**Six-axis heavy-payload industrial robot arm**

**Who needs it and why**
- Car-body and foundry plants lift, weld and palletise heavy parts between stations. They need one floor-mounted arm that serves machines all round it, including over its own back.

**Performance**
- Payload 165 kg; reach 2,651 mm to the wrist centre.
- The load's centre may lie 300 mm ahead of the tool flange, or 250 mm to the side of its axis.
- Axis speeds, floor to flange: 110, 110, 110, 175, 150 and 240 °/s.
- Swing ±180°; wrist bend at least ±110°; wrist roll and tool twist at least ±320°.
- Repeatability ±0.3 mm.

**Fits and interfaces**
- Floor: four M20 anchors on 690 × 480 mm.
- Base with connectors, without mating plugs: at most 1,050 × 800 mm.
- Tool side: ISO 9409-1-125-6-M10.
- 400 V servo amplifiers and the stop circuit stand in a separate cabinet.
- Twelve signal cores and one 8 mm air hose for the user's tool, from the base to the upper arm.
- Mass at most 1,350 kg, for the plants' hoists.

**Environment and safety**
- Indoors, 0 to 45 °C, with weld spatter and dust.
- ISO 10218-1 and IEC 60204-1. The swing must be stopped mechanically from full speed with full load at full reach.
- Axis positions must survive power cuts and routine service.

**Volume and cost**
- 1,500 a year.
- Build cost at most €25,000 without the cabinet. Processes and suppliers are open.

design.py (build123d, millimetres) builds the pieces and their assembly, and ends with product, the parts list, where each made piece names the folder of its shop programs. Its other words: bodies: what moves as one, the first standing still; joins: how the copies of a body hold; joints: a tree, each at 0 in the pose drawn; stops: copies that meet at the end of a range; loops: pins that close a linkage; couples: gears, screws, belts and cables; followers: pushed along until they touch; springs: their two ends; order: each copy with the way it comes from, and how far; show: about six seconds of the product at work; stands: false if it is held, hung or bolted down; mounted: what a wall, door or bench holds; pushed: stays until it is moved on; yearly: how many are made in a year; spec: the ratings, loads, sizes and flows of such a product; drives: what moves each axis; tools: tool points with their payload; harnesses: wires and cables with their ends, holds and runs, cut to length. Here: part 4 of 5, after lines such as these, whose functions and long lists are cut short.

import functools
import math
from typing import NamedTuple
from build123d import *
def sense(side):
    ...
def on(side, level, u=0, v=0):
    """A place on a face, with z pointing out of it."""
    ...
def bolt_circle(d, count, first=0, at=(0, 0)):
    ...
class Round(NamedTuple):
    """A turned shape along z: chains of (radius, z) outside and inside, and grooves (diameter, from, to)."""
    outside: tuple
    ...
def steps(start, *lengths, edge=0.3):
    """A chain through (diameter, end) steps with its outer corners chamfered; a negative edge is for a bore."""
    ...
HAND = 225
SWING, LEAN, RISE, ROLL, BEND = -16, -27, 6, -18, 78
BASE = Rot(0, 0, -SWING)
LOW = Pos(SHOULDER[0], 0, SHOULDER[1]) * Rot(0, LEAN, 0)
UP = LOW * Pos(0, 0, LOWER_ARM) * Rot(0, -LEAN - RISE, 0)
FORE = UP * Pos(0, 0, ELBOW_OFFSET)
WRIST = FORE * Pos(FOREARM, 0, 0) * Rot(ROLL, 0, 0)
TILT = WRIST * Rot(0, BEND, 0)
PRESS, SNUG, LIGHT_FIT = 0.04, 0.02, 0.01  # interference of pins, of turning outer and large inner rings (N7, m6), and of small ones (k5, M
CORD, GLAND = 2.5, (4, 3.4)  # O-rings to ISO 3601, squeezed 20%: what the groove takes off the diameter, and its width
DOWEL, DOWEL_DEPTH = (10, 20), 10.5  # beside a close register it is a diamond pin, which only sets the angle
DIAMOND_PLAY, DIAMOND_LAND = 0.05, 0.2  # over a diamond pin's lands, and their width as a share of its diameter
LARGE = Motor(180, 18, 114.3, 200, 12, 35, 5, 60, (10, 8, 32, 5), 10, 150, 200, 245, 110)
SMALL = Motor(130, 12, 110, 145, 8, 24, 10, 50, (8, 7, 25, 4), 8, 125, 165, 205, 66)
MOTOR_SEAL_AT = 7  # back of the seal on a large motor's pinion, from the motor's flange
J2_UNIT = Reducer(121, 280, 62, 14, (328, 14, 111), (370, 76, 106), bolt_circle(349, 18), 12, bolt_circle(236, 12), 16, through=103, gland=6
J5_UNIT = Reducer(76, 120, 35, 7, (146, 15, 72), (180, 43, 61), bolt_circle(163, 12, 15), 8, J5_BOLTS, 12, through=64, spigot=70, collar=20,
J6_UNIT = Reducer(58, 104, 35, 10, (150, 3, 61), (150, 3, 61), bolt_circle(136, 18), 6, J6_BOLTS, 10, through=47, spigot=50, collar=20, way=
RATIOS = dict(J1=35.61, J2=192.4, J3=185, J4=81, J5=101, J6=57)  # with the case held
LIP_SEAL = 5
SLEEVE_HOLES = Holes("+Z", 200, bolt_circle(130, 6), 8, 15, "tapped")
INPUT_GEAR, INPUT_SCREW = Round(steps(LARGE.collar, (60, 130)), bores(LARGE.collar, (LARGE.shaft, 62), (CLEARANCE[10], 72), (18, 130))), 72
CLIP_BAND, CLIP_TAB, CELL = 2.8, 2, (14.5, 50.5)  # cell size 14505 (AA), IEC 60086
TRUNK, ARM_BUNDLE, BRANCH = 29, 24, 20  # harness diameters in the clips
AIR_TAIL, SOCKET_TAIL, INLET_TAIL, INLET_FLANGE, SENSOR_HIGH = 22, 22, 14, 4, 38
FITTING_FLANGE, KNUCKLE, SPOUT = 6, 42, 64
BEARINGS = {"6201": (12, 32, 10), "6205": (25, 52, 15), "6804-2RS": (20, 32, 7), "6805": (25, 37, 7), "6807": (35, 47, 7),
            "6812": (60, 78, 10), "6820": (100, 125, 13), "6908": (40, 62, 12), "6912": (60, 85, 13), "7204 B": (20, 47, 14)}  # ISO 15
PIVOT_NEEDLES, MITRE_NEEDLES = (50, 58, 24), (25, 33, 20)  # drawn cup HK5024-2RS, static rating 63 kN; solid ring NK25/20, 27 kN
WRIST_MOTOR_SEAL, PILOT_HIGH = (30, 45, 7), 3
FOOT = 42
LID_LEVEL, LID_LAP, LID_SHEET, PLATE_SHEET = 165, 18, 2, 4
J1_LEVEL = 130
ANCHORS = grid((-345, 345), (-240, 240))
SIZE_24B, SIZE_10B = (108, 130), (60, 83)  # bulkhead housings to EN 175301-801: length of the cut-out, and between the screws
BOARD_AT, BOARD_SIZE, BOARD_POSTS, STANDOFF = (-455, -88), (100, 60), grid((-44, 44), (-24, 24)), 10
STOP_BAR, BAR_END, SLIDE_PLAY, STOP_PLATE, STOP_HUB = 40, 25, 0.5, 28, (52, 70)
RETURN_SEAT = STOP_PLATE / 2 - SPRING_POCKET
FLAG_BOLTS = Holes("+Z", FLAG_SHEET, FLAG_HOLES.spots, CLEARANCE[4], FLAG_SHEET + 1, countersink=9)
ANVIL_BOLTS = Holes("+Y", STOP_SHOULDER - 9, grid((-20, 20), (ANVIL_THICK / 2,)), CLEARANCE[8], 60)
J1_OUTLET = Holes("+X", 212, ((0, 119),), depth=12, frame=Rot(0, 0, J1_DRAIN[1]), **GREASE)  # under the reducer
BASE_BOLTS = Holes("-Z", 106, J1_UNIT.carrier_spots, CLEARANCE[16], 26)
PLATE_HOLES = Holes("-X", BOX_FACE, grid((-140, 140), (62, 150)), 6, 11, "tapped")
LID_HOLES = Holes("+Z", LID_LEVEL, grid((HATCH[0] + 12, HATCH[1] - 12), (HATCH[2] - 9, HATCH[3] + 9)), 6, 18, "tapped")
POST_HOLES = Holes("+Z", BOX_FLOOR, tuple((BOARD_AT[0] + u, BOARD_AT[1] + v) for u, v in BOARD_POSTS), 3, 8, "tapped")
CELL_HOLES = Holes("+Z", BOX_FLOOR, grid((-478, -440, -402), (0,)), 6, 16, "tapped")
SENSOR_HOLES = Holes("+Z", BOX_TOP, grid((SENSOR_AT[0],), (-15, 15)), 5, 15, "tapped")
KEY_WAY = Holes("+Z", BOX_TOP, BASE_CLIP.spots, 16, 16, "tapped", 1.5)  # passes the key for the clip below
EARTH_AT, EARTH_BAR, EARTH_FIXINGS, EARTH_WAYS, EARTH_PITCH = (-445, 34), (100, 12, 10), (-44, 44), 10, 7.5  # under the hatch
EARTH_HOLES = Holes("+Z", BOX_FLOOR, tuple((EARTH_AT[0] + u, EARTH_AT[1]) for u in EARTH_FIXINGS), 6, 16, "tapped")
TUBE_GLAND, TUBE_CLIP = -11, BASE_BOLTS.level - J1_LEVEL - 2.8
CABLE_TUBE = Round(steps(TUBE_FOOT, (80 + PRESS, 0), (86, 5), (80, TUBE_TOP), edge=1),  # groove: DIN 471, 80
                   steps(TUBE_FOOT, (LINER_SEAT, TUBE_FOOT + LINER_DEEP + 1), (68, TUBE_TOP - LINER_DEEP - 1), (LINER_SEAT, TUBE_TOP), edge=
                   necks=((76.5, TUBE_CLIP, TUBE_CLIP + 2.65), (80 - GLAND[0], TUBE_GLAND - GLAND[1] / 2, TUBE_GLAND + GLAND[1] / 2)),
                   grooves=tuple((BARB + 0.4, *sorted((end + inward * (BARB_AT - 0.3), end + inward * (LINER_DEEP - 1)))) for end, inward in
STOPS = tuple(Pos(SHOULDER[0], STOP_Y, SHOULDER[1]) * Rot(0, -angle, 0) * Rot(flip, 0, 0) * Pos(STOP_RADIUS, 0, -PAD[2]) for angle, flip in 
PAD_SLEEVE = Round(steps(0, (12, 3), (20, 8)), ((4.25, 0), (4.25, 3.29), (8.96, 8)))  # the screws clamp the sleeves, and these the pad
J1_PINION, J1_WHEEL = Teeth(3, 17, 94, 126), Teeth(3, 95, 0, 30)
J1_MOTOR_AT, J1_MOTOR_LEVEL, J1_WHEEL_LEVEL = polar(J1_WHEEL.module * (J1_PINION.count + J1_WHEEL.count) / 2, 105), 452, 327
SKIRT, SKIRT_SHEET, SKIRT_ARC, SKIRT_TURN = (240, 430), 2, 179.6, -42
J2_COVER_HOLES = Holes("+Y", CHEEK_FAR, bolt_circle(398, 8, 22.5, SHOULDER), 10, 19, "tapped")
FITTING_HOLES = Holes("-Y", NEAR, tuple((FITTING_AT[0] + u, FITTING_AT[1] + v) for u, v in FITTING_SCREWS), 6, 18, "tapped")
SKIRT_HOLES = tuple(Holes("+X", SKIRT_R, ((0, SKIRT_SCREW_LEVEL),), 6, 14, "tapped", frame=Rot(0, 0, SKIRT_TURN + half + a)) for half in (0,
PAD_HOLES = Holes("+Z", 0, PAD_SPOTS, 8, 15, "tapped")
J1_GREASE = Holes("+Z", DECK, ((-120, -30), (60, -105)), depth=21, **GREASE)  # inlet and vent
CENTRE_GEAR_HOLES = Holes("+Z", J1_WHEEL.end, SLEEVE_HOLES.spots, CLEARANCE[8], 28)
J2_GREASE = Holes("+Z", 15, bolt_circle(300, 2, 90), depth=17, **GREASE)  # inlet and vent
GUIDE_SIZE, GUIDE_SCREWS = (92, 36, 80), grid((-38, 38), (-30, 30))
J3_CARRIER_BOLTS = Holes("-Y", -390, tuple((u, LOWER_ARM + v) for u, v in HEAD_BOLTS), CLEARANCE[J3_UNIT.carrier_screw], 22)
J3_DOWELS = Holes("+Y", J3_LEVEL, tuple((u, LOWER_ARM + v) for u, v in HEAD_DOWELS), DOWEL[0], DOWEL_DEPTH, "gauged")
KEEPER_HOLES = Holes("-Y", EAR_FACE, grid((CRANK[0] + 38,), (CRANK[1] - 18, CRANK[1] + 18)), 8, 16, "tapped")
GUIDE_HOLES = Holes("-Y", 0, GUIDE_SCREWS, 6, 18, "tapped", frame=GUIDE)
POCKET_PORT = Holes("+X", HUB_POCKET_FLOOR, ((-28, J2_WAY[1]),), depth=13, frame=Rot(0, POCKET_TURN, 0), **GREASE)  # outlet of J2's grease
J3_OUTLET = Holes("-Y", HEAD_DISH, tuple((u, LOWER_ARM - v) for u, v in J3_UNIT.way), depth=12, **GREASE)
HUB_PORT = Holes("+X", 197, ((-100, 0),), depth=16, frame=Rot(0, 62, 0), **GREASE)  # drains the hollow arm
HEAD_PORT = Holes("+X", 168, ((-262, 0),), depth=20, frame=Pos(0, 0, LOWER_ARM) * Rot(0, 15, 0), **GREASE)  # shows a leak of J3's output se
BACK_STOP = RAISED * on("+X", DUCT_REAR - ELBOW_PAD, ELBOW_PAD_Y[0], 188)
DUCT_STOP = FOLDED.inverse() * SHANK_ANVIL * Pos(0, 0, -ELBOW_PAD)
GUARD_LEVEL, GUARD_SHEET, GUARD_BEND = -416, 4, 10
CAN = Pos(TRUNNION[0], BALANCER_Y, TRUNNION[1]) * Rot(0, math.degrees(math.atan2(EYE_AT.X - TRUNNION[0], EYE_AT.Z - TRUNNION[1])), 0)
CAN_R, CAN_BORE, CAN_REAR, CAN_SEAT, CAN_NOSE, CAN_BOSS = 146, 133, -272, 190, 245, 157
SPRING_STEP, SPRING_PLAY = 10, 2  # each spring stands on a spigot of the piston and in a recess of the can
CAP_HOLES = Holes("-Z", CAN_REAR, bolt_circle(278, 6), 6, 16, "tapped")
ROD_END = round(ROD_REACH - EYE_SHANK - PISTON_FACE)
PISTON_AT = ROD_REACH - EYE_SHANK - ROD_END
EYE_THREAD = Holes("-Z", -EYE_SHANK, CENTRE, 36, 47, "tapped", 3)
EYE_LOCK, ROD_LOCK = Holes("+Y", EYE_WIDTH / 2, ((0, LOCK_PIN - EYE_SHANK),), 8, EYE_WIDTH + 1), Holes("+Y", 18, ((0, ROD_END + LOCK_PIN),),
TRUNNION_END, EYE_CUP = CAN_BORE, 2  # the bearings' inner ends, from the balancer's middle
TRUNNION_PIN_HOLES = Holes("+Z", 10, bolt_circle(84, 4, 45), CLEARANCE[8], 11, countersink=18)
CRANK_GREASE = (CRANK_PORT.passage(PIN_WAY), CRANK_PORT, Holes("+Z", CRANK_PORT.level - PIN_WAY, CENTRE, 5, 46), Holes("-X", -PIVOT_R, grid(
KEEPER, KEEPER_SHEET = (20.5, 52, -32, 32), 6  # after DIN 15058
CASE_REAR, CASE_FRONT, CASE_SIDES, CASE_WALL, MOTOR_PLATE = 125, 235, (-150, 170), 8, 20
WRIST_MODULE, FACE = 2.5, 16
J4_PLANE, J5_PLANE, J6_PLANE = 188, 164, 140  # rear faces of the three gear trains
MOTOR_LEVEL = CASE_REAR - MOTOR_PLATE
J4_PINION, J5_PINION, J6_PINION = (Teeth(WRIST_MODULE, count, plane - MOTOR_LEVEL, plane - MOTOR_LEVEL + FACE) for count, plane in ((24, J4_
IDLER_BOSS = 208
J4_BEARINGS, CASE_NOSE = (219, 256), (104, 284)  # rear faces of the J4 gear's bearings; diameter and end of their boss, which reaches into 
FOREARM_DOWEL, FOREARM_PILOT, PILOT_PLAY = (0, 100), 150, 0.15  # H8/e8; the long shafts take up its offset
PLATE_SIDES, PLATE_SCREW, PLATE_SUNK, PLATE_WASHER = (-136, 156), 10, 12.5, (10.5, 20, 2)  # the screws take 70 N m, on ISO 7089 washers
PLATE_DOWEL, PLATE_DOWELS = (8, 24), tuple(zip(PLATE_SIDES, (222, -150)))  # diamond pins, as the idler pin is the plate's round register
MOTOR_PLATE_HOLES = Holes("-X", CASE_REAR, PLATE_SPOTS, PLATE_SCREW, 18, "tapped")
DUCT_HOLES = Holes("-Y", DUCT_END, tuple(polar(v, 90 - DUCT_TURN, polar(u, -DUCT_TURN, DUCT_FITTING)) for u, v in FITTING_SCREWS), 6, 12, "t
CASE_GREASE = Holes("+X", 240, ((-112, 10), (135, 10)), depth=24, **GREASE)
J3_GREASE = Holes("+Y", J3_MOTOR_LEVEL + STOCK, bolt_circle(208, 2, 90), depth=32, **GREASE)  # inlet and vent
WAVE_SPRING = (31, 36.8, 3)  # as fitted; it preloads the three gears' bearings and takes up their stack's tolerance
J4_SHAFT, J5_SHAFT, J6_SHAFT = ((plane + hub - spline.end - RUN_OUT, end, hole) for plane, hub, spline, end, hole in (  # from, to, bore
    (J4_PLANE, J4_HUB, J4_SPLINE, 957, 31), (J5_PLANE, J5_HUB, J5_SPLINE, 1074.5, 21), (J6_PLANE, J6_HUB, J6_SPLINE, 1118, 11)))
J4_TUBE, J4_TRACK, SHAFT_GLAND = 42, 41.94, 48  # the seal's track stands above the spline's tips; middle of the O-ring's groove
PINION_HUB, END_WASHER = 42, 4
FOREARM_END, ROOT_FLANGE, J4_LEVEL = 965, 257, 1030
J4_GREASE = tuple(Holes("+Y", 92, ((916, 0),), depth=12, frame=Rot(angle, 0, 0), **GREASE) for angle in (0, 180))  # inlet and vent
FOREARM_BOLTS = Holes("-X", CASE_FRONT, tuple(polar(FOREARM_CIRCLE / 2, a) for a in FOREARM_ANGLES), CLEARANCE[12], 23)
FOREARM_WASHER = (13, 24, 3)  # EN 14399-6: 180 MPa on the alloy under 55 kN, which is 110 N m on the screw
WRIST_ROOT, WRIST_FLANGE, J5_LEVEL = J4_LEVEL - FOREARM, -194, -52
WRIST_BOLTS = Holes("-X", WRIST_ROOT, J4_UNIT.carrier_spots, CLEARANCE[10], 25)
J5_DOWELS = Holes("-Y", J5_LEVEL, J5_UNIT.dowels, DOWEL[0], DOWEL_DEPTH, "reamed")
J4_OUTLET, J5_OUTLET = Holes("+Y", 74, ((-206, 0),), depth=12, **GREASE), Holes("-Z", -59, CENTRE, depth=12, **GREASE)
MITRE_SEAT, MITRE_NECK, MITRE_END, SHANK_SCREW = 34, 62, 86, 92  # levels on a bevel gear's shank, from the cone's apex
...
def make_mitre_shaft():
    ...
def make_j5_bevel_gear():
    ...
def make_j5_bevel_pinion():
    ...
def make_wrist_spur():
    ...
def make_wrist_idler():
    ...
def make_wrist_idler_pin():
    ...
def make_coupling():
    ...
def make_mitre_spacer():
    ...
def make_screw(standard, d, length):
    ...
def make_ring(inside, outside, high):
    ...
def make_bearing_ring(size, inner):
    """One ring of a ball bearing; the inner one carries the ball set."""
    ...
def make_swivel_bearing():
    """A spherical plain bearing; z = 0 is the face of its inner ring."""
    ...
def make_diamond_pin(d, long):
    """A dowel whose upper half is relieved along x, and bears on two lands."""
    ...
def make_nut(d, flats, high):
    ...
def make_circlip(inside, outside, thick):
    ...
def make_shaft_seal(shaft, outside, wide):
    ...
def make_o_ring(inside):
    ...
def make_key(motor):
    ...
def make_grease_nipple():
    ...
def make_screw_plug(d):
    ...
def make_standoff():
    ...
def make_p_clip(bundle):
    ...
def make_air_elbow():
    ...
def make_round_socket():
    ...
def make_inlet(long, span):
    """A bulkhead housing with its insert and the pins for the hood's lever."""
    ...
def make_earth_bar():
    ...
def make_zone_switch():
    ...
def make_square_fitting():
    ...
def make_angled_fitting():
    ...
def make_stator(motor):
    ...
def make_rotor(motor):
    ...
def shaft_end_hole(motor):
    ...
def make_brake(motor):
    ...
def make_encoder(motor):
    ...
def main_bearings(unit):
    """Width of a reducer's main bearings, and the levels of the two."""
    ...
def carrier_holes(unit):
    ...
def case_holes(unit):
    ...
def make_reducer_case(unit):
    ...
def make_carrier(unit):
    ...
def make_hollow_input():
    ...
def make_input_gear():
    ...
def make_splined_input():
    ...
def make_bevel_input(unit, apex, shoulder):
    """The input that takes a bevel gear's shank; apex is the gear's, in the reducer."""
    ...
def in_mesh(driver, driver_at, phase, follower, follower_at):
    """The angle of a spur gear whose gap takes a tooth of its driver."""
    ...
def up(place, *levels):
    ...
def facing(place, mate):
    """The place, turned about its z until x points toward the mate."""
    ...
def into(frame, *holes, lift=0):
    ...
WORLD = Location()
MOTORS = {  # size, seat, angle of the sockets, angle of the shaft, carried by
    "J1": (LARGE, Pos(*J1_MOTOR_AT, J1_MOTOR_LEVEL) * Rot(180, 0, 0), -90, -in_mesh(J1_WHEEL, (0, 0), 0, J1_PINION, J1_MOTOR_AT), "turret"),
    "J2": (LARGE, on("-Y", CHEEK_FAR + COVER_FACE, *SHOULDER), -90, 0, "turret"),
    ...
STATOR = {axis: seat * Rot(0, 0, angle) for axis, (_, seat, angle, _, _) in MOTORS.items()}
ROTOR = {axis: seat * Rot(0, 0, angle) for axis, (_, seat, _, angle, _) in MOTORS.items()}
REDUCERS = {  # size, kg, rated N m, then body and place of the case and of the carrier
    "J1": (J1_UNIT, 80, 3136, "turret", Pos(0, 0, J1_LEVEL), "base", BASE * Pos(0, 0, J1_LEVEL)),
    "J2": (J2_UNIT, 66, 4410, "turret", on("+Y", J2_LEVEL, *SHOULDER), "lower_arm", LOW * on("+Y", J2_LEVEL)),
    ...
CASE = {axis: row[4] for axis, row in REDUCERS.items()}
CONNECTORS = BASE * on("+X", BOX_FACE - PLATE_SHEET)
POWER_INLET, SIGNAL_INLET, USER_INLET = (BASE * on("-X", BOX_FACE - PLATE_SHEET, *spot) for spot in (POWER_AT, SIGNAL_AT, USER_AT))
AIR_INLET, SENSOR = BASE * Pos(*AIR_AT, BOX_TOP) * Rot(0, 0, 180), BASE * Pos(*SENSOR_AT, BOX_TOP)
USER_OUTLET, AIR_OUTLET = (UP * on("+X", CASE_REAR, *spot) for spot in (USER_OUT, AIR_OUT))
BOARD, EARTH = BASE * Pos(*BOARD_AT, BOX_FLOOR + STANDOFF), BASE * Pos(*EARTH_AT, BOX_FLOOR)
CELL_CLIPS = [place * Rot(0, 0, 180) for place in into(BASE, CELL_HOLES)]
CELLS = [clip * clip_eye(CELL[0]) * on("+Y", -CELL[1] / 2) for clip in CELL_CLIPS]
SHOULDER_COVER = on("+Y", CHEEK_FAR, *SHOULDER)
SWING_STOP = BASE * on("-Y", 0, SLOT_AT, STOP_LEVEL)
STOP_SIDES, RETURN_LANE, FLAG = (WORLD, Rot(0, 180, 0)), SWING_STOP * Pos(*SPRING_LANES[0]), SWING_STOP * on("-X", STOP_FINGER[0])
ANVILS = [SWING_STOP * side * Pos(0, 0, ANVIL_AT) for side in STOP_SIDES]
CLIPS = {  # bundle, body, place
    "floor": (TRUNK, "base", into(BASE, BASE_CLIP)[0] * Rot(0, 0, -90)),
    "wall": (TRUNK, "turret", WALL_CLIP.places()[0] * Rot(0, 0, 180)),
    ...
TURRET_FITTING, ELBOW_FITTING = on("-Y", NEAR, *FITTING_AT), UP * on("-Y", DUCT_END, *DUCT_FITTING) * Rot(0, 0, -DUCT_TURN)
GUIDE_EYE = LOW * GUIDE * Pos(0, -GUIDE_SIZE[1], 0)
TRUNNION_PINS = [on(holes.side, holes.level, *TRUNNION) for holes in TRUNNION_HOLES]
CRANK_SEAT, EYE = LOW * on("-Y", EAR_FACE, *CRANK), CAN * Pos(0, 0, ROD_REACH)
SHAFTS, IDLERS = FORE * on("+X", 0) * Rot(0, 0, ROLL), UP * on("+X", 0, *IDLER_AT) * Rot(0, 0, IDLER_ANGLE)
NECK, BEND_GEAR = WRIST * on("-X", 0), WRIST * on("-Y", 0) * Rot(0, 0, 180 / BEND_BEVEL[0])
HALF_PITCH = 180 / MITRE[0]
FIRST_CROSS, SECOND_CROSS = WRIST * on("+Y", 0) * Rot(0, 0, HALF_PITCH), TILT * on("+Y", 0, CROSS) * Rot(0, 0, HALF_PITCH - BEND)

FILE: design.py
CHEEK_IDLER = TILT * on("+Y", 0, SPUR_STEP) * Rot(0, 0, in_mesh(CHEEK_SPUR, (0, 0), HALF_PITCH - BEND, CHEEK_SPUR, (SPUR_STEP, 0)))
LAST_MITRE = TILT * on("+X", CROSS) * Rot(0, 0, BEND)
ROUND_SEAT, GEAR_COVER, FLANGE = TILT * on("-Y", DRUM[0]), TILT * on("+Y", FAR_CHEEK[1]), TILT * on("+X", HAND - FLANGE_THICK)

# ---------------------------------------------------------------- parts list
GREY_IRON, DUCTILE_IRON, CAST_ALLOY, ALLOY = "cast iron", "ductile iron", "aluminium A356", "aluminium 6061-T6"
SHEET_STEEL, MILD_STEEL, C45, GEAR_STEEL, ALLOY_STEEL = "steel DC01", "mild steel S235", "steel C45", "case-hardening steel 16MnCr5", "alloy steel 42CrMo4"
SPRING_BAR = "spring steel 51CrV4"  # EN 10089, quenched and tempered after coiling
BUFFER_RUBBER = "rubber NBR"  # 90 Shore A
BLUE, BRIGHT, BLACK = "#0b74bd paint", "bright steel", "black paint"


class Item(NamedTuple):
    """A line of the parts list: its function with the sizes, its copies as (body, place), and what the shop is told."""
    shape: tuple
    copies: list
    entry: dict

def item(shape, entry, where):
    copies = [(body.replace("_", " "), place) for body, places in where.items() for place in (places if isinstance(places, list) else [places])]
    return Item(shape if isinstance(shape, tuple) else (shape,), copies, entry)


def made(function, material, finish=BRIGHT, threads=(), **where):
    return item(function, dict(folder=function.__name__[5:], material=material, finish=finish, **({"threads": threads} if threads else {})), where)


def bought(name, shape, grams, material="steel", finish=BRIGHT, threads=(), flexible=False, **where):
    extra = {key: value for key, value in dict(threads=threads, flexible=flexible).items() if value}
    return item(shape, dict(bought=name, material=material, finish=finish, grams=round(grams, 1), **extra), where)


def standard(name, shape, finish=None, **where):
    return item(shape, dict(bought=name, **({"finish": finish} if finish else {})), where)


def screws(name, finish="blackened steel", **where):
    """Class 12.9, set with threadlocker, which also seals the threads that open into a grease room."""
    kind, size = name.split(" M")
    return standard(name, (make_screw, kind, *map(int, size.split("x"))), finish, **where)


def thread(d, pitch, start, end, male=True):
    return [{"male": male, "d": d, "pitch": pitch, "from": [0, 0, start], "to": [0, 0, end]}]


def at(place, x=0, y=0, z=0):
    return [round(value, 4) for value in (place * Pos(x, y, z)).position]


def way(place, side="+Z"):
    return [round(value, 7) for value in (place * on(side, 0)).z_axis.direction]


def tapped(holes):
    return [{"male": False, "d": holes.d, "pitch": holes.pitch, "from": at(place), "to": at(place, z=-holes.depth)} for place in holes.places() if holes.kind == "tapped"]


def motor_parts(axis):
    motor, body, spinning = MOTORS[axis][0], MOTORS[axis][-1], {f"{axis}_rotor": ROTOR[axis]}
    rating, kg, length = ("4.4 kW 16.5 A 28.4 N m", 23, 40 if axis == "J3" else 35) if motor is LARGE else ("1.5 kW 5.4 A 9.6 N m", 9, 30)
    sealed, fixed = motor is SMALL, {body: STATOR[axis]}
    name = f"AC servo motor 400 V {rating}, 4000 rpm at most, with {'FKM oil seal, ' * sealed}24 V holding brake and {'safety-rated ' * (not sealed)}absolute encoder, {axis}"
    seal = bought(name, (make_shaft_seal, *WRIST_MOTOR_SEAL), 12, "rubber FKM", "black rubber", **{body: up(STATOR[axis], PILOT_HIGH - WRIST_MOTOR_SEAL[2])})
    return {
        **({f"{axis} motor seal": seal} if sealed else {}),
        f"{axis} motor stator": bought(name, (make_stator, motor), 560 * kg, finish=BLACK, **fixed),
        f"{axis} motor rotor": bought(name, (make_rotor, motor), 290 * kg, threads=tapped(shaft_end_hole(motor)), **spinning),
        f"{axis} brake": bought(name, (make_brake, motor), 130 * kg, finish=BLACK, **fixed),
        f"{axis} encoder": bought(name, (make_encoder, motor), 20 * kg, "aluminium", BLACK, **fixed),
        f"{axis} motor key": bought("motor shaft key {} x {} x {} to DIN 6885 A".format(*motor.key), (make_key, motor), 0.0075 * math.prod(motor.key[:3]), C45, **spinning),
        f"{axis} motor screw": screws(f"ISO4762 M{motor.screw}x{length}", **{body: [STATOR[axis] * on("-Z", -motor.flange, *spot) for spot in bolt_circle(motor.circle, 4, 45)]})}


def reducer_parts(axis, input_shape, input_body, input_place, case_screw, carrier_screw, threads=()):
    unit, kg, rated, case_body, case, carrier_body, carrier = REDUCERS[axis]
    name = f"cycloidal reducer {rated} N m, ratio {RATIOS[axis]}, with main bearings, {axis}"
    (wide, levels), race = main_bearings(unit), (unit.carrier, unit.carrier + 2 * unit.race)
    case_screws = into(FLANGE, FLANGE_BOLTS) if unit is J6_UNIT else into(case, case_holes(unit))
    carrier_screws = {"J1": into(BASE, BASE_BOLTS), "J3": into(LOW, J3_CARRIER_BOLTS), "J4": into(WRIST, WRIST_BOLTS._replace(side="+X", level=WRIST_FLANGE))}
    finish = {"finish": BLUE} if axis in ("J3", "J4") else {}
    o_ring = bought(name, (make_o_ring, unit.case[0] - GLAND[0]), 0.02 * unit.case[0], "rubber NBR", "black rubber", **{case_body: up(case, unit.gland)})
    return {
        f"{axis} reducer case": bought(name, (make_reducer_case, unit), 260 * kg, finish=BLUE, threads=tapped(case_holes(unit)), **{case_body: case}),
        f"{axis} reducer carrier": bought(name, (make_carrier, unit), 665 * kg, threads=tapped(carrier_holes(unit)), **finish, **{carrier_body: carrier}),
        f"{axis} reducer input": bought(name, input_shape, 28 * kg, threads=threads, **{input_body: input_place}),
        f"{axis} main bearing": bought(name, (make_ring, *race, wide), 23 * kg, "bearing steel 100Cr6", **{case_body: up(case, *levels)}),
        f"{axis} output seal": bought(name, (make_shaft_seal, race[0] - 1, race[1], LIP_SEAL), kg, "rubber FKM", "black rubber", **{case_body: up(case, unit.case[1])}),
        **({f"{axis} case O-ring": o_ring} if unit.gland else {}),
        f"{axis} case screw": screws(f"ISO4762 M{unit.case_screw}x{case_screw}", **finish, **{case_body: case_screws}),
        f"{axis} carrier screw": screws(f"ISO4762 M{unit.carrier_screw}x{carrier_screw}", **finish, **{carrier_body: carrier_screws.get(axis) or into(carrier, carrier_holes(unit))})}


def ball_bearing(name, size, inner_body, outer_body, places, kind="deep groove", clearance="clearance C3"):
    d, outside, wide = BEARINGS[size]
    return {f"{name} {ring} ring": bought(f"{kind} ball bearing {size}, {d} x {outside} x {wide}, {clearance}", (make_bearing_ring, size, ring == "inner"),
                                          0.0021 * wide * (outside ** 2 - d ** 2), "bearing steel 100Cr6", **{body: places})
            for ring, body in (("inner", inner_body), ("outer", outer_body))}


def cross_bearings(name, inner_body, outer_body, place):
    levels = up(place, MITRE_SEAT, (MITRE_SEAT + MITRE_NECK) / 2)
    return ball_bearing(name, "7204 B", inner_body, outer_body, levels, "angular contact", "40 degrees, matched back to back")


def needle_bearing(kind, size, oversize=0, **where):
    d, outside, wide = size
    return bought(f"{kind}, {d} x {outside} x {wide}", (make_ring, d, outside + oversize, wide), 0.0042 * wide * (outside ** 2 - d ** 2), "bearing steel 100Cr6", **where)


def pivot_bearing(**where):
    return needle_bearing("sealed drawn cup needle bearing HK5024-2RS", PIVOT_NEEDLES, PRESS + SNUG, **where)


def shaft_seal(*size, rubber="NBR", **where):
    """Its back lies on z = 0, and its lip points to +z, where the grease is. Tracks that run at over 5 m/s take FKM."""
    return bought("rotary shaft seal {} x {} x {}, type A, {}".format(*size, rubber.lower()), (make_shaft_seal, *size), 0.4 * size[1], f"rubber {rubber}", "black rubber", **where)


def circlip(name, *size, **where):
    return bought(name, (make_circlip, *size), 0.006 * size[2] * (size[1] ** 2 - size[0] ** 2), "spring steel", "blackened steel", flexible=True, **where)


def bush(d, outside, long, **where):
    return bought(f"wrapped composite bush {d} x {outside} x {long}", (make_ring, d, outside, long), 0.006 * long * (outside ** 2 - d ** 2), "steel with bronze and PTFE lining", **where)


def diamond_pin(d, long, **where):
    return bought(f"diamond dowel pin {d} x {long}, hardened and ground, shank p6, {d - DIAMOND_PLAY} over the lands", (make_diamond_pin, d, long), 0.0049 * long * d ** 2, **where)


def sealing_cap(d, finish, **where):
    return bought(f"rubber-coated sealing cap {d} x 8", (make_ring, 0, d + PRESS, 8), 0.006 * d ** 2, "rubber NBR", finish, **where)


def grease_nipple(**where):
    return bought("cone grease nipple M8x1 to DIN 71412", make_grease_nipple, 5, finish="zinc steel", threads=thread(8, 1, 0, -5.5), **where)


def p_clip(bundle, **where):
    return bought(f"cushioned cable clip to DIN 3016 for {bundle} mm, M6", (make_p_clip, bundle), 0.7 * bundle, finish="zinc steel", **where)


def shim(d, outside, **where):
    return bought(f"shim ring to DIN 988, {d} x {outside}, picked from 0.3 to 0.7 thick", (make_ring, d + 0.1, outside, SHIM), 0.003 * (outside ** 2 - d ** 2), "spring steel", **where)


def pad_places(lift=0):
    return {body: [place for seat in seats for place in into(seat, PAD_HOLES, lift=lift)] for body, seats in PAD_SEATS.items()}


def clip_places(bundle=None, lift=0):
    where = {}
    for size, body, place in CLIPS.values():
        if bundle in (None, size):
            where.setdefault(body, []).extend(up(place, lift))
    return where


PINION_ENDS = {"J4": J4_PINION.end, "J5": J5_PINION.end, "J6": J6_PINION.end}
SPUR_WASHER = (6.4, 18, 1.6)
FOREARM_HEADS = FOREARM_BOLTS._replace(side="+X", level=ROOT_FLANGE)
STUDS = [BASE * Pos(*spot, FOOT - 1) for spot in ANCHORS]
GREASED = dict(turret=into(WORLD, J1_GREASE) + into(SHOULDER_COVER, J2_GREASE), upper_arm=into(UP, J3_GREASE, CASE_GREASE) + into(FORE, *J4_GREASE),
               hand=into(GEAR_COVER, WRIST_GREASE) + into(ROUND_SEAT, J5_INLET) + into(TILT, J6_INLET))  # a nipple and a plug in turn
PAD_SEATS = dict(turret=list(STOPS), lower_arm=[LOW * BACK_STOP], upper_arm=[UP * DUCT_STOP])

PARTS = {
    # base
    "Base": made(make_base, DUCTILE_IRON, BLUE, base=BASE),
    "Anchor stud": standard("ROD M20x90", (turned, Round(steps(-90, (20, 0)))), "zinc steel", base=[BASE * Pos(*spot, 90) for spot in ANCHORS]),
    "Anchor washer": standard("ISO7089 M20", (make_ring, 21, 37, 3), "blackened steel", base=STUDS),
    "Anchor nut": standard("ISO4032 M20", (make_nut, 20, 30, 18), "blackened steel", base=[stud * Pos(0, 0, 3) for stud in STUDS]),
    "Cable tube": made(make_cable_tube, C45, base=BASE * Pos(0, 0, J1_LEVEL)),
    "Tube liner": made(make_tube_liner, "acetal (POM)", "white plastic", base=[BASE * on(side, J1_LEVEL + end) for side, end in zip(("-Z", "+Z"), CABLE_TUBE.ends)]),
    "Tube O-ring": standard("ORING 76x2.5", (make_o_ring, 76), base=up(BASE, J1_LEVEL + TUBE_GLAND)),
    "Tube circlip": circlip("shaft circlip DIN 471 80 x 2.5, groove 76.5 x 2.65", 76.5, 90, 2.5, base=up(BASE, J1_LEVEL + TUBE_CLIP + 0.1)),
    "Connector plate": made(make_connector_plate, MILD_STEEL, BLUE, base=CONNECTORS),
    "Connector plate screw": screws("ISO4762 M6x12", base=into(BASE, PLATE_HOLES, lift=PLATE_SHEET)),
    "Power inlet": bought("heavy-duty bulkhead connector, size 24 B, modular, 40 poles and leading earth, 500 V, 40 A and 16 A", (make_inlet, *SIZE_24B), 330, "aluminium", "grey paint", base=POWER_INLET),
    "Signal inlet": bought("heavy-duty bulkhead connector, size 10 B, 42 poles and leading earth, 250 V 10 A", (make_inlet, *SIZE_10B), 170, "aluminium", "grey paint", base=SIGNAL_INLET),
    "Inlet screw": screws("ISO4762 M4x8", base=into(CONNECTORS, inlet_holes(), lift=INLET_FLANGE)),
    "User socket": bought("M23 panel socket, 16 poles, 160 V 8 A", make_round_socket, 60, "brass", "nickel", thread(20, 1.5, 0, -SOCKET_TAIL), base=USER_INLET, upper_arm=USER_OUTLET),
    "Socket nut": bought("lock nut M20x1.5, 24 across flats", (make_nut, 20, 24, 5), 7, "brass", "nickel", thread(20, 1.5, 0, 5, male=False), base=up(USER_INLET, -PLATE_SHEET - 5)),
    "Air elbow": bought("push-in bulkhead elbow for 8 mm hose, M16x1.5", make_air_elbow, 55, "brass", "brass", thread(16, 1.5, 0, -AIR_TAIL), base=AIR_INLET, upper_arm=AIR_OUTLET),
    "Swing stop": made(make_swing_stop, ALLOY_STEEL, "blackened steel", swing_stop=SWING_STOP),
    "Swing buffer": made(make_swing_buffer, MILD_STEEL, "blackened steel", swing_stop=[SWING_STOP * side * Pos(0, 0, STOP_PLATE / 2) for side in STOP_SIDES]),
    "Stop flag": made(make_stop_flag, MILD_STEEL, "zinc steel", swing_stop=FLAG),
    "Flag screw": screws("ISO10642 M4x12", swing_stop=into(FLAG, FLAG_BOLTS)),
    "Guide bar": made(make_guide_bar, ALLOY_STEEL, "blackened steel", base=SWING_STOP),
    "Stop anvil": made(make_stop_anvil, C45, "blackened steel", base=ANVILS),
    "Anvil screw": screws("ISO4762 M8x80", base=[place for anvil in ANVILS for place in into(anvil, ANVIL_BOLTS)]),
    "Spring rod": made(make_spring_rod, "stainless steel 304", base=RETURN_LANE),
    "Return spring": made(make_return_spring, "spring steel", "zinc steel", base=[RETURN_LANE * side * Pos(0, 0, RETURN_SEAT) for side in STOP_SIDES]),
    "Key way plug": bought("steel blanking plug M16x1.5 x 8, hexagon socket 8", (make_screw_plug, 16), 11, finish=BLUE, threads=thread(16, 1.5, 0, -8), base=into(BASE, KEY_WAY)),
    "Zone switch": bought("inductive safety switch 24 V, two monitored outputs, on while it sees steel, range 8 mm, M12 socket", make_zone_switch, 110, "PBT-GF30", "black plastic", base=SENSOR),
    "Switch screw": screws("ISO4762 M5x50", base=into(BASE, SENSOR_HOLES, lift=SENSOR_HIGH)),
    "Battery board": made(make_battery_board, "FR4", "green", base=BOARD),
    "Standoff": bought("brass board standoff M3 x 10 with stud", make_standoff, 2.2, "brass", "brass",
                       thread(3, 0.5, 0, -6) + thread(3, 0.5, STANDOFF, STANDOFF - 6, male=False), base=into(BASE, POST_HOLES)),
    "Board screw": screws("ISO4762 M3x6", base=into(BASE, POST_HOLES, lift=STANDOFF + 1.6)),
    "Backup cell": bought("lithium thionyl chloride primary cell ER14505 3.6 V with leads", (make_ring, 0, *CELL), 19, finish="violet plastic", base=CELLS),
    "Cell clip": p_clip(CELL[0], base=CELL_CLIPS),
    "Cell clip screw": screws("ISO4762 M6x12", base=into(BASE, CELL_HOLES, lift=CLIP_TAB)),
    "Earth bar": bought("brass earth bar 12 x 10, ten screw terminals to 10 mm2", make_earth_bar, 95, "brass", "brass", base=EARTH),
    "Earth washer": bought("serrated lock washer DIN 6798 A 6.4", (make_ring, 6.4, 11, 1.4), 0.4, "spring steel", "zinc steel", base=into(BASE, EARTH_HOLES, lift=EARTH_BAR[2])),
    "Earth screw": screws("ISO4762 M6x25", "zinc steel", base=into(BASE, EARTH_HOLES, lift=EARTH_BAR[2] + 1.4)),  # set dry: their threads bond the bar to the base
    "Battery lid": made(make_battery_lid, SHEET_STEEL, BLUE, base=BASE * Pos(0, 0, LID_LEVEL)),
    "Lid screw": screws("ISO7380 M6x12", BLUE, base=into(BASE, LID_HOLES, lift=LID_SHEET)),
    # J1
    "Turret": made(make_turret, DUCTILE_IRON, BLUE, turret=WORLD),
    **motor_parts("J1"),
    **reducer_parts("J1", make_hollow_input, "J1_input", CASE["J1"], 60, 50, tapped(SLEEVE_HOLES)),
    "J1 pinion": made(make_j1_pinion, GEAR_STEEL, J1_rotor=ROTOR["J1"]),
    "J1 pinion screw": screws("ISO4762 M10x85", J1_rotor=up(ROTOR["J1"], J1_PINION.end)),
    "Centre gear": made(make_centre_gear, GEAR_STEEL, J1_input=Pos(0, 0, J1_WHEEL_LEVEL)),
    "Centre gear screw": screws("ISO4762 M8x40", J1_input=into(Pos(0, 0, J1_WHEEL_LEVEL), CENTRE_GEAR_HOLES)),
    **ball_bearing("Centre bearing", "6820", "J1_input", "turret", Pos(0, 0, 372)),
    "Tube seal": shaft_seal(80, 100, 10, turret=on("-Z", 399)),
    "Motor seal": shaft_seal(60, 80, 8, rubber="FKM", turret=up(ROTOR["J1"], MOTOR_SEAL_AT) + up(ROTOR["J2"], MOTOR_SEAL_AT), upper_arm=up(ROTOR["J3"], MOTOR_SEAL_AT)),
    "Skirt": made(make_skirt, SHEET_STEEL, BLUE, turret=[Rot(0, 0, SKIRT_TURN + half) * Pos(0, 0, SKIRT[0]) for half in (0, 180)]),
    "Skirt screw": screws("ISO7380 M6x12", BLUE, turret=into(WORLD, *SKIRT_HOLES, lift=SKIRT_SHEET)),
    # J2
    "Lower arm": made(make_lower_arm, DUCTILE_IRON, BLUE, lower_arm=LOW),
    **motor_parts("J2"),
    **reducer_parts("J2", make_input_gear, "J2_rotor", ROTOR["J2"], 55, 130),
    "Input gear screw": screws("ISO4762 M10x30", J2_rotor=up(ROTOR["J2"], INPUT_SCREW), J3_rotor=up(ROTOR["J3"], INPUT_SCREW)),
    "Carrier cap": sealing_cap(J2_UNIT.bore, "black rubber", lower_arm=[REDUCERS[axis][-1] * Pos(0, 0, 2) for axis in ("J2", "J3")]),
    "Shoulder cover": made(make_shoulder_cover, GREY_IRON, BLUE, turret=SHOULDER_COVER),
    "Shoulder cover screw": screws("ISO4762 M10x45", turret=into(WORLD, J2_COVER_HOLES, lift=30)),
    "Stop pad": made(make_stop_pad, BUFFER_RUBBER, "black rubber", turret=PAD_SEATS["turret"]),
    "Elbow pad": made(make_elbow_pad, BUFFER_RUBBER, "black rubber", lower_arm=PAD_SEATS["lower_arm"], upper_arm=PAD_SEATS["upper_arm"]),
    "Pad sleeve": made(make_pad_sleeve, C45, "zinc steel", **pad_places()),
    "Stop pad screw": screws("ISO10642 M8x20", **pad_places(PAD_SLEEVE.ends[1])),
    # balancer
    "Balancer can": made(make_balancer_can, GREY_IRON, BLUE, can=CAN),
    "Balancer cap": made(make_balancer_cap, MILD_STEEL, BLUE, can=up(CAN, CAN_REAR)),
    "Balancer cap screw": screws("ISO4762 M6x20", BLUE, can=into(CAN, CAP_HOLES, lift=7)),
    "Guide tube": made(make_guide_tube, C45, can=up(CAN, CAN_REAR)),
    "Nose bush": bush(60, 65, 40, can=up(CAN, CAN_NOSE - 40)),
    "Tail bush": bush(30, 34, 30, rod=up(CAN, PISTON_AT - 22)),
    "Outer spring": made(make_outer_spring, SPRING_BAR, BLACK, can=up(CAN, PISTON_AT)),
    "Inner spring": made(make_inner_spring, SPRING_BAR, BLACK, can=up(CAN, PISTON_AT + SPRING_STEP)),
    "Piston": made(make_piston, C45, rod=up(CAN, PISTON_AT)),
    "Balancer rod": made(make_balancer_rod, ALLOY_STEEL, threads=thread(36, 3, ROD_END + 7, ROD_END + 42), rod=up(CAN, PISTON_AT)),
    "Rod eye": made(make_rod_eye, DUCTILE_IRON, BLACK, tapped(EYE_THREAD), rod=EYE),
    "Eye pin": bought("slotted spring pin ISO 8752 8 x 50, heavy duty", (make_circlip, 5, 8, 50), 11, "spring steel", "blackened steel", rod=into(EYE, EYE_LOCK, lift=-53)),
    "Trunnion bearing": bought("sealed spherical plain bearing GE35-UK-2RS, 35 x 55 x 25, maintenance-free", make_swivel_bearing, 230, "bearing steel 100Cr6",
                               can=[CAN * on(side, sense(side) * TRUNNION_END) for side in ("-Y", "+Y")]),
    "Eye bearing": pivot_bearing(rod=[EYE * on(side, sense(side) * EYE_CUP) for side in ("-Y", "+Y")]),
    "Trunnion pin": made(make_trunnion_pin, GEAR_STEEL, BLUE, turret=TRUNNION_PINS),
    "Trunnion screw": screws("ISO10642 M8x25", BLUE, turret=[place for pin in TRUNNION_PINS for place in into(pin, TRUNNION_PIN_HOLES)]),
    "Crank pin": made(make_crank_pin, GEAR_STEEL, lower_arm=CRANK_SEAT),
    "Keeper plate": made(make_keeper_plate, MILD_STEEL, "zinc steel", lower_arm=CRANK_SEAT),
    "Keeper screw": screws("ISO4762 M8x20", lower_arm=into(LOW, KEEPER_HOLES, lift=KEEPER_SHEET)),
    # J3
    "Elbow housing": made(make_elbow_housing, DUCTILE_IRON, BLUE, upper_arm=UP),
    **motor_parts("J3"),
    **reducer_parts("J3", make_input_gear, "J3_rotor", ROTOR["J3"], 45, 45),
    # wrist drives
    "Motor plate": made(make_motor_plate, ALLOY, BLUE, upper_arm=UP * on("+X", MOTOR_LEVEL)),
    "Motor plate washer": bought("hardened washer ISO 7089, 10.5 x 20 x 2, 300 HV", (make_ring, *PLATE_WASHER), 3.6, C45, "blackened steel",
                                 upper_arm=into(UP, MOTOR_PLATE_HOLES, lift=MOTOR_PLATE - PLATE_SUNK)),
    "Motor plate screw": screws(f"ISO4762 M{PLATE_SCREW}x25", upper_arm=into(UP, MOTOR_PLATE_HOLES, lift=MOTOR_PLATE - PLATE_SUNK + PLATE_WASHER[2])),
    "Motor plate dowel": diamond_pin(*PLATE_DOWEL, upper_arm=[facing(UP * on("-X", CASE_REAR + 11, *spot), IDLERS) for spot in PLATE_DOWELS]),
    **motor_parts("J4"), **motor_parts("J5"), **motor_parts("J6"),
    "J4 pinion": made(make_j4_pinion, GEAR_STEEL, J4_rotor=ROTOR["J4"]),
    "J5 pinion": made(make_j5_pinion, GEAR_STEEL, J5_rotor=ROTOR["J5"]),
    "J6 pinion": made(make_j6_pinion, GEAR_STEEL, J6_rotor=ROTOR["J6"]),
    "Pinion washer": made(make_pinion_washer, C45, **{f"{axis}_rotor": up(ROTOR[axis], end) for axis, end in PINION_ENDS.items()}),
    **{f"{axis} pinion screw": screws(f"ISO4762 M8x{length}", **{f"{axis}_rotor": up(ROTOR[axis], PINION_ENDS[axis] + END_WASHER)}) for axis, length in (("J4", 70), ("J5", 45), ("J6", 20))},
    "Idler gear": made(make_idler_gear, GEAR_STEEL, J4_idler=up(IDLERS, J4_PLANE), J5_idler=up(IDLERS, J5_PLANE)),
    "Idler pin": made(make_idler_pin, C45, upper_arm=up(IDLERS, IDLER_BOSS)),
    "Idler spacer": made(make_idler_spacer, C45, upper_arm=up(IDLERS, J5_PLANE + FACE)),
    "Idler sleeve": made(make_idler_sleeve, C45, upper_arm=up(IDLERS, CASE_REAR + 0.05)),
    **ball_bearing("J4 idler bearing", "6205", "upper_arm", "J4_idler", up(IDLERS, J4_PLANE + 1)),
    **ball_bearing("J5 idler bearing", "6205", "upper_arm", "J5_idler", up(IDLERS, J5_PLANE + 1)),
    "Idler gear circlip": circlip("bore circlip DIN 472 52 x 2, groove 55 x 2.15", 46, 55, 2, J4_idler=up(IDLERS, J4_PLANE - 1.05), J5_idler=up(IDLERS, J5_PLANE - 1.05)),
    "J4 gear": made(make_j4_gear, GEAR_STEEL, J4_shaft=up(SHAFTS, J4_PLANE)),
    "J5 gear": made(make_j5_gear, GEAR_STEEL, J5_shaft=up(SHAFTS, J5_PLANE)),

    "J6 gear": made(make_j6_gear, GEAR_STEEL, J6_shaft=up(SHAFTS, J6_PLANE)),
    **ball_bearing("J4 gear bearing", "6912", "J4_shaft", "upper_arm", up(SHAFTS, *J4_BEARINGS)),
    "J4 inner spacer": made(make_j4_inner_spacer, C45, J4_shaft=up(SHAFTS, J4_BEARINGS[0] + 13)),
    "J4 outer spacer": made(make_j4_outer_spacer, C45, upper_arm=up(SHAFTS, J4_BEARINGS[0] + 13)),
    "J4 bore circlip": circlip("bore circlip DIN 472 85 x 3, groove 88.5 x 3.15", 77, 88.5, 3, upper_arm=up(SHAFTS, J4_BEARINGS[0] - 3.05)),
    "J4 hub circlip": circlip("shaft circlip DIN 471 60 x 2, groove 57 x 2.15", 57, 67, 2, J4_shaft=up(SHAFTS, J4_BEARINGS[1] + 13.05)),
    **ball_bearing("J5 gear bearing", "6807", "J5_shaft", "J4_shaft", up(SHAFTS, J4_PLANE, J4_PLANE + 34)),
    "J5 inner spacer": made(make_j5_inner_spacer, C45, J5_shaft=up(SHAFTS, J4_PLANE + 7)),
    "J5 outer spacer": made(make_j5_outer_spacer, C45, J4_shaft=up(SHAFTS, J4_PLANE + 7)),
    **ball_bearing("J6 gear bearing", "6805", "J6_shaft", "J5_shaft", up(SHAFTS, J5_PLANE)),
    **ball_bearing("J6 tail bearing", "6805", "J6_shaft", "upper_arm", up(SHAFTS, CASE_REAR - 7)),
    "Tail spring": bought("nested wave spring for a 37 mm bearing bore, 6 free, 300 N at 3", (make_ring, *WAVE_SPRING), 4, "spring steel", "blackened steel",
                          upper_arm=up(SHAFTS, CASE_REAR - 7 - WAVE_SPRING[2])),
    "Gear case seal": shaft_seal(60, 80, 8, rubber="FKM", upper_arm=FORE * on("-X", CASE_NOSE[1] - 1)),
    "J5 hub seal": shaft_seal(35, 45, 7, rubber="FKM", J4_shaft=SHAFTS * on("-Z", J4_PLANE + 49)),
    "J6 hub seal": shaft_seal(25, 35, 7, rubber="FKM", J5_shaft=SHAFTS * on("-Z", J5_PLANE + 14.5)),
    "J6 hub cap": sealing_cap(20, "black rubber", J6_shaft=up(SHAFTS, J6_PLANE - 21)),
    "J4 shaft O-ring": standard("ORING 38x2.5", (make_o_ring, J4_TUBE - GLAND[0]), J4_shaft=up(SHAFTS, J4_SHAFT[0] + SHAFT_GLAND)),
    "J4 shaft": made(make_j4_shaft, ALLOY_STEEL, J4_shaft=up(SHAFTS, J4_SHAFT[0])),
    "J5 shaft": made(make_j5_shaft, ALLOY_STEEL, J5_shaft=up(SHAFTS, J5_SHAFT[0])),
    "J6 shaft": made(make_j6_shaft, ALLOY_STEEL, J6_shaft=up(SHAFTS, J6_SHAFT[0])),
    # J4
    "Forearm": made(make_forearm, CAST_ALLOY, BLUE, upper_arm=FORE),
    "Forearm washer": bought("hardened washer EN 14399-6, 13 x 24 x 3", (make_ring, *FOREARM_WASHER), 7.5, C45, BLUE, upper_arm=into(FORE, FOREARM_HEADS)),
    "Forearm screw": screws("ISO4762 M12x50", BLUE, upper_arm=into(FORE, FOREARM_HEADS, lift=FOREARM_WASHER[2])),
    "Bulkhead seal": shaft_seal(J4_TUBE, 62, 7, rubber="FKM", upper_arm=FORE * on("+X", 895)),
    "Joint dowel": standard("ISO2338 10x20", (turned, Round(steps(0, DOWEL, edge=1))), upper_arm=up(FORE * on("+X", CASE_FRONT, *FOREARM_DOWEL), -DOWEL[1] / 2)),
    "Joint diamond pin": diamond_pin(*DOWEL, **{body: facing(*into(frame, holes, lift=-DOWEL[1] / 2), axis)
                                                for body, frame, holes, axis in (("lower_arm", LOW, J3_DOWELS, UP), ("wrist", WRIST, J5_DOWELS, WRIST), ("hand", TILT, J6_DOWELS, TILT))}),
    **reducer_parts("J4", make_splined_input, "J4_shaft", WRIST * on("-X", WRIST_ROOT), 50, 40),
    "Wrist body": made(make_wrist_body, DUCTILE_IRON, BLUE, wrist=WRIST),
    "Sealing cap": sealing_cap(70, BLUE, wrist=WRIST * on("+X", 36)),
    # J5
    "J5 bevel pinion": made(make_j5_bevel_pinion, GEAR_STEEL, J5_shaft=NECK),
    **ball_bearing("Pinion front bearing", "6908", "J5_shaft", "wrist", up(NECK, 44)),
    **ball_bearing("Pinion rear bearing", "6908", "J5_shaft", "wrist", up(NECK, 178)),
    "Pinion circlip": circlip("shaft circlip DIN 471 40 x 1.75, groove 37.5 x 1.85", 37.5, 45, 1.75, J5_shaft=up(NECK, 190.05)),
    "Pinion shim": shim(40, 47, J5_shaft=up(NECK, 44 - SHIM)),
    "Neck seal": shaft_seal(40, 62, 7, rubber="FKM", wrist=NECK * on("-Z", 203)),
    "J5 bevel gear": made(make_j5_bevel_gear, GEAR_STEEL, J5_input=BEND_GEAR),
    **reducer_parts("J5", (make_bevel_input, J5_UNIT, J5_LEVEL, 49), "J5_input", BEND_GEAR * Pos(0, 0, -J5_LEVEL), 35, 80),
    "Tilt housing": made(make_tilt_housing, DUCTILE_IRON, BLUE, hand=TILT),
    "Tilt seal": shaft_seal(*TILT_SEAL, hand=TILT * on("+Y", TILT_SEAL_AT)),
    "Seal sleeve": bought("thin-wall wear sleeve for a 60 mm shaft seal, plunge-ground, 11 wide", (make_ring, *SEAL_SLEEVE), 5, "stainless steel", wrist=WRIST * on("+Y", SEAL_SLEEVE_AT)),
    **ball_bearing("Tilt bearing", "6812", "wrist", "hand", WRIST * on("+Y", TILT_BEARING_AT)),
    "Round cover": made(make_round_cover, ALLOY, BLUE, hand=ROUND_SEAT),
    "Round cover screw": screws("ISO10642 M4x12", BLUE, hand=into(ROUND_SEAT, ROUND_COVER_BOLTS)),
    # J6
    "Coupling": made(make_coupling, ALLOY_STEEL, J6_shaft=up(NECK, TAIL_BEARING[1])),
    "Mitre shaft": made(make_mitre_shaft, GEAR_STEEL, J6_shaft=NECK),
    "Mitre gear": made(make_mitre_gear, GEAR_STEEL, first_cross=FIRST_CROSS, second_cross=SECOND_CROSS, J6_input=LAST_MITRE),
    "Mitre needle bearing": needle_bearing("needle roller bearing NK25/20", MITRE_NEEDLES, J5_shaft=up(NECK, NEEDLES_AT)),
    **ball_bearing("Mitre bearing", "6804-2RS", "J6_shaft", "J5_shaft", up(NECK, TAIL_BEARING[0])),
    "Mitre spacer": made(make_mitre_spacer, C45, J5_shaft=NECK),
    "Mitre seal": shaft_seal(*MITRE_SEAL, rubber="FKM", J5_shaft=NECK * on("-Z", MITRE_SEAL_BACK)),
    "Mitre shim": shim(20, 23, J6_shaft=up(NECK, TAIL_BEARING[0] - SHIM)),
    "Bevel shim": shim(20, 26, first_cross=up(FIRST_CROSS, MITRE_SEAT - SHIM), second_cross=up(SECOND_CROSS, MITRE_SEAT - SHIM),
                       J6_input=up(LAST_MITRE, MITRE_SEAT - SHIM), J5_input=up(BEND_GEAR, 49 - SHIM)),
    **cross_bearings("First cross bearing", "first_cross", "wrist", FIRST_CROSS),
    **cross_bearings("Second cross bearing", "second_cross", "hand", SECOND_CROSS),
    "Cross circlip": circlip("bore circlip DIN 472 47 x 1.75, groove 49.5 x 1.85", 41.5, CLIP_GROOVE[0], 1.75, wrist=up(FIRST_CROSS, MITRE_NECK + 0.05), hand=up(SECOND_CROSS, MITRE_NECK + 0.05)),
    "Wrist spur": made(make_wrist_spur, GEAR_STEEL, first_cross=up(FIRST_CROSS, MITRE_NECK), second_cross=up(SECOND_CROSS, MITRE_NECK)),
    "Spur washer": bought("large or penny washer ISO7093 M6, 18 x 1.6, zinc steel", (make_ring, *SPUR_WASHER), 2.8,
                          first_cross=up(FIRST_CROSS, MITRE_NECK + SPUR_HUB), second_cross=up(SECOND_CROSS, MITRE_NECK + SPUR_HUB)),
    "Spur screw": screws("ISO4762 M6x12", first_cross=up(FIRST_CROSS, MITRE_NECK + SPUR_HUB + SPUR_WASHER[2]), second_cross=up(SECOND_CROSS, MITRE_NECK + SPUR_HUB + SPUR_WASHER[2])),
    "Shank screw": screws("ISO4762 M6x16", J5_input=up(BEND_GEAR, SHANK_SCREW), J6_input=up(LAST_MITRE, SHANK_SCREW)),
    "Wrist idler": made(make_wrist_idler, GEAR_STEEL, cheek_idler=up(CHEEK_IDLER, MITRE_NECK)),
    "Wrist idler pin": made(make_wrist_idler_pin, C45, hand=up(CHEEK_IDLER, GEAR_FLOOR)),
    **ball_bearing("Wrist idler bearing", "6201", "hand", "cheek_idler", up(CHEEK_IDLER, GEAR_FLOOR + 5)),
    "Idler circlip": circlip("shaft circlip DIN 471 12 x 1, groove 11.5 x 1.1", 11.5, 16, 1, hand=up(CHEEK_IDLER, GEAR_FLOOR + 15.05)),
    "Wrist idler circlip": circlip("bore circlip DIN 472 32 x 1.2, groove 33.7 x 1.3", 27.5, 33.7, 1.2, cheek_idler=up(CHEEK_IDLER, GEAR_FLOOR + 15.05)),
    "Gear cover": made(make_gear_cover, ALLOY, BLUE, hand=GEAR_COVER),
    "Gear cover screw": screws("ISO7380 M5x16", BLUE, hand=into(TILT, GEAR_COVER_HOLES, lift=GEAR_COVER_SHEET)),
    **reducer_parts("J6", (make_bevel_input, J6_UNIT, CROSS - J6_LEVEL, MITRE_SEAT), "J6_input", LAST_MITRE * Pos(0, 0, J6_LEVEL - CROSS), 25, 60),
    "Tool flange": made(make_tool_flange, C45, "brass", flange=FLANGE),
    # grease points and cable ways
    "Grease nipple": grease_nipple(**{body: places[::2] for body, places in GREASED.items()}),
    "Pivot nipple": grease_nipple(lower_arm=into(CRANK_SEAT, CRANK_GREASE[0])),
    "Grease plug": bought("taper screw plug DIN906 M8x1, steel, hexagon socket 4", (make_screw_plug, 8), 2.5, finish="zinc steel", threads=thread(8, 1, 0, -8),
                          **{body: places[1::2] for body, places in GREASED.items()}, lower_arm=into(LOW, POCKET_PORT, HUB_PORT, HEAD_PORT, J3_OUTLET),
                          base=into(BASE, J1_OUTLET), wrist=into(WRIST, J4_OUTLET, J5_OUTLET), flange=into(FLANGE, J6_OUTLET)),
    "Trunk clip": p_clip(TRUNK, **clip_places(TRUNK)),
    "Arm clip": p_clip(ARM_BUNDLE, **clip_places(ARM_BUNDLE)),
    "Branch clip": p_clip(BRANCH, **clip_places(BRANCH)),
    "Clip screw": screws("ISO4762 M6x12", **clip_places(lift=CLIP_TAB)),
    "Turret fitting": bought("flanged conduit elbow 90 degrees, for 54 mm conduit, with strain relief", make_square_fitting, 210, "PA6", "black plastic", turret=TURRET_FITTING),
    "Elbow fitting": bought("flanged conduit elbow 55 degrees, for 54 mm conduit, with strain relief", make_angled_fitting, 200, "PA6", "black plastic", upper_arm=ELBOW_FITTING),
    "Fitting screw": screws("ISO4762 M6x16", turret=into(WORLD, FITTING_HOLES, lift=FITTING_FLANGE), upper_arm=into(UP, DUCT_HOLES, lift=FITTING_FLANGE)),
    "Conduit guide": made(make_conduit_guide, CAST_ALLOY, "aluminium", lower_arm=[GUIDE_EYE, GUIDE_EYE * Rot(0, 0, 180)]),
    "Conduit guard": made(make_conduit_guard, MILD_STEEL, BLUE, lower_arm=LOW * on("-Y", GUARD_LEVEL)),
    "Guard screw": screws("ISO4762 M6x90", BLUE, lower_arm=into(LOW, GUIDE_HOLES, lift=2 * GUIDE_SIZE[1] + GUARD_SHEET)),
}


@functools.cache
def shape_of(function, *sizes):
    return function(*sizes)


def fitted(name):
    """Every copy of a piece, in its place."""
    return [place * shape_of(*PARTS[name].shape) for _, place in PARTS[name].copies]


if __name__ == "__main__":
    assembly = Compound(children=[
        *fitted("Base"),  # Base
        *fitted("Anchor stud"),  # Anchor stud
        *fitted("Anchor washer"),  # Anchor washer
        *fitted("Anchor nut"),  # Anchor nut
        *fitted("Cable tube"),  # Cable tube
        *fitted("Tube liner"),  # Tube liner
        *fitted("Tube O-ring"),  # Tube O-ring
        *fitted("Tube circlip"),  # Tube circlip
        *fitted("Connector plate"),  # Connector plate
        *fitted("Connector plate screw"),  # Connector plate screw
        *fitted("Power inlet"),  # Power inlet
        *fitted("Signal inlet"),  # Signal inlet
        *fitted("Inlet screw"),  # Inlet screw
        *fitted("User socket"),  # User socket
        *fitted("Socket nut"),  # Socket nut
        *fitted("Air elbow"),  # Air elbow
        *fitted("Swing stop"),  # Swing stop
        *fitted("Swing buffer"),  # Swing buffer
        *fitted("Stop flag"),  # Stop flag
        *fitted("Flag screw"),  # Flag screw
        *fitted("Guide bar"),  # Guide bar
        *fitted("Stop anvil"),  # Stop anvil
        *fitted("Anvil screw"),  # Anvil screw
        *fitted("Spring rod"),  # Spring rod
        *fitted("Return spring"),  # Return spring
        *fitted("Key way plug"),  # Key way plug
        *fitted("Zone switch"),  # Zone switch
        *fitted("Switch screw"),  # Switch screw
        *fitted("Battery board"),  # Battery board
        *fitted("Standoff"),  # Standoff
        *fitted("Board screw"),  # Board screw
        *fitted("Backup cell"),  # Backup cell
        *fitted("Cell clip"),  # Cell clip
        *fitted("Cell clip screw"),  # Cell clip screw
        *fitted("Earth bar"),  # Earth bar
        *fitted("Earth washer"),  # Earth washer
        *fitted("Earth screw"),  # Earth screw
        *fitted("Battery lid"),  # Battery lid
        *fitted("Lid screw"),  # Lid screw
        *fitted("Turret"),  # Turret
        *fitted("J1 motor stator"),  # J1 motor stator
        *fitted("J1 motor rotor"),  # J1 motor rotor
        *fitted("J1 brake"),  # J1 brake
        *fitted("J1 encoder"),  # J1 encoder
        *fitted("J1 motor key"),  # J1 motor key
        *fitted("J1 motor screw"),  # J1 motor screw
        *fitted("J1 reducer case"),  # J1 reducer case
        *fitted("J1 reducer carrier"),  # J1 reducer carrier
        *fitted("J1 reducer input"),  # J1 reducer input
        *fitted("J1 main bearing"),  # J1 main bearing
        *fitted("J1 output seal"),  # J1 output seal
        *fitted("J1 case O-ring"),  # J1 case O-ring
        *fitted("J1 case screw"),  # J1 case screw
        *fitted("J1 carrier screw"),  # J1 carrier screw
        *fitted("J1 pinion"),  # J1 pinion
        *fitted("J1 pinion screw"),  # J1 pinion screw
        *fitted("Centre gear"),  # Centre gear
        *fitted("Centre gear screw"),  # Centre gear screw
        *fitted("Centre bearing inner ring"),  # Centre bearing inner ring
        *fitted("Centre bearing outer ring"),  # Centre bearing outer ring
        *fitted("Tube seal"),  # Tube seal
        *fitted("Motor seal"),  # Motor seal
        *fitted("Skirt"),  # Skirt
        *fitted("Skirt screw"),  # Skirt screw
        *fitted("Lower arm"),  # Lower arm
        *fitted("J2 motor stator"),  # J2 motor stator
        *fitted("J2 motor rotor"),  # J2 motor rotor
        *fitted("J2 brake"),  # J2 brake
        *fitted("J2 encoder"),  # J2 encoder
        *fitted("J2 motor key"),  # J2 motor key
        *fitted("J2 motor screw"),  # J2 motor screw
        *fitted("J2 reducer case"),  # J2 reducer case
        *fitted("J2 reducer carrier"),  # J2 reducer carrier
        *fitted("J2 reducer input"),  # J2 reducer input
        *fitted("J2 main bearing"),  # J2 main bearing
        *fitted("J2 output seal"),  # J2 output seal
        *fitted("J2 case O-ring"),  # J2 case O-ring
        *fitted("J2 case screw"),  # J2 case screw
        *fitted("J2 carrier screw"),  # J2 carrier screw
        *fitted("Input gear screw"),  # Input gear screw
        *fitted("Carrier cap"),  # Carrier cap
        *fitted("Shoulder cover"),  # Shoulder cover
        *fitted("Shoulder cover screw"),  # Shoulder cover screw
        *fitted("Stop pad"),  # Stop pad
        *fitted("Elbow pad"),  # Elbow pad
        *fitted("Pad sleeve"),  # Pad sleeve
        *fitted("Stop pad screw"),  # Stop pad screw
        *fitted("Balancer can"),  # Balancer can
        *fitted("Balancer cap"),  # Balancer cap
        *fitted("Balancer cap screw"),  # Balancer cap screw
        *fitted("Guide tube"),  # Guide tube
        *fitted("Nose bush"),  # Nose bush
        *fitted("Tail bush"),  # Tail bush
        *fitted("Outer spring"),  # Outer spring
        *fitted("Inner spring"),  # Inner spring
        *fitted("Piston"),  # Piston
        *fitted("Balancer rod"),  # Balancer rod
        *fitted("Rod eye"),  # Rod eye
        *fitted("Eye pin"),  # Eye pin
        *fitted("Trunnion bearing"),  # Trunnion bearing
        *fitted("Eye bearing"),  # Eye bearing
        *fitted("Trunnion pin"),  # Trunnion pin
        *fitted("Trunnion screw"),  # Trunnion screw
        *fitted("Crank pin"),  # Crank pin
        *fitted("Keeper plate"),  # Keeper plate
        *fitted("Keeper screw"),  # Keeper screw
        *fitted("Elbow housing"),  # Elbow housing
        *fitted("J3 motor stator"),  # J3 motor stator
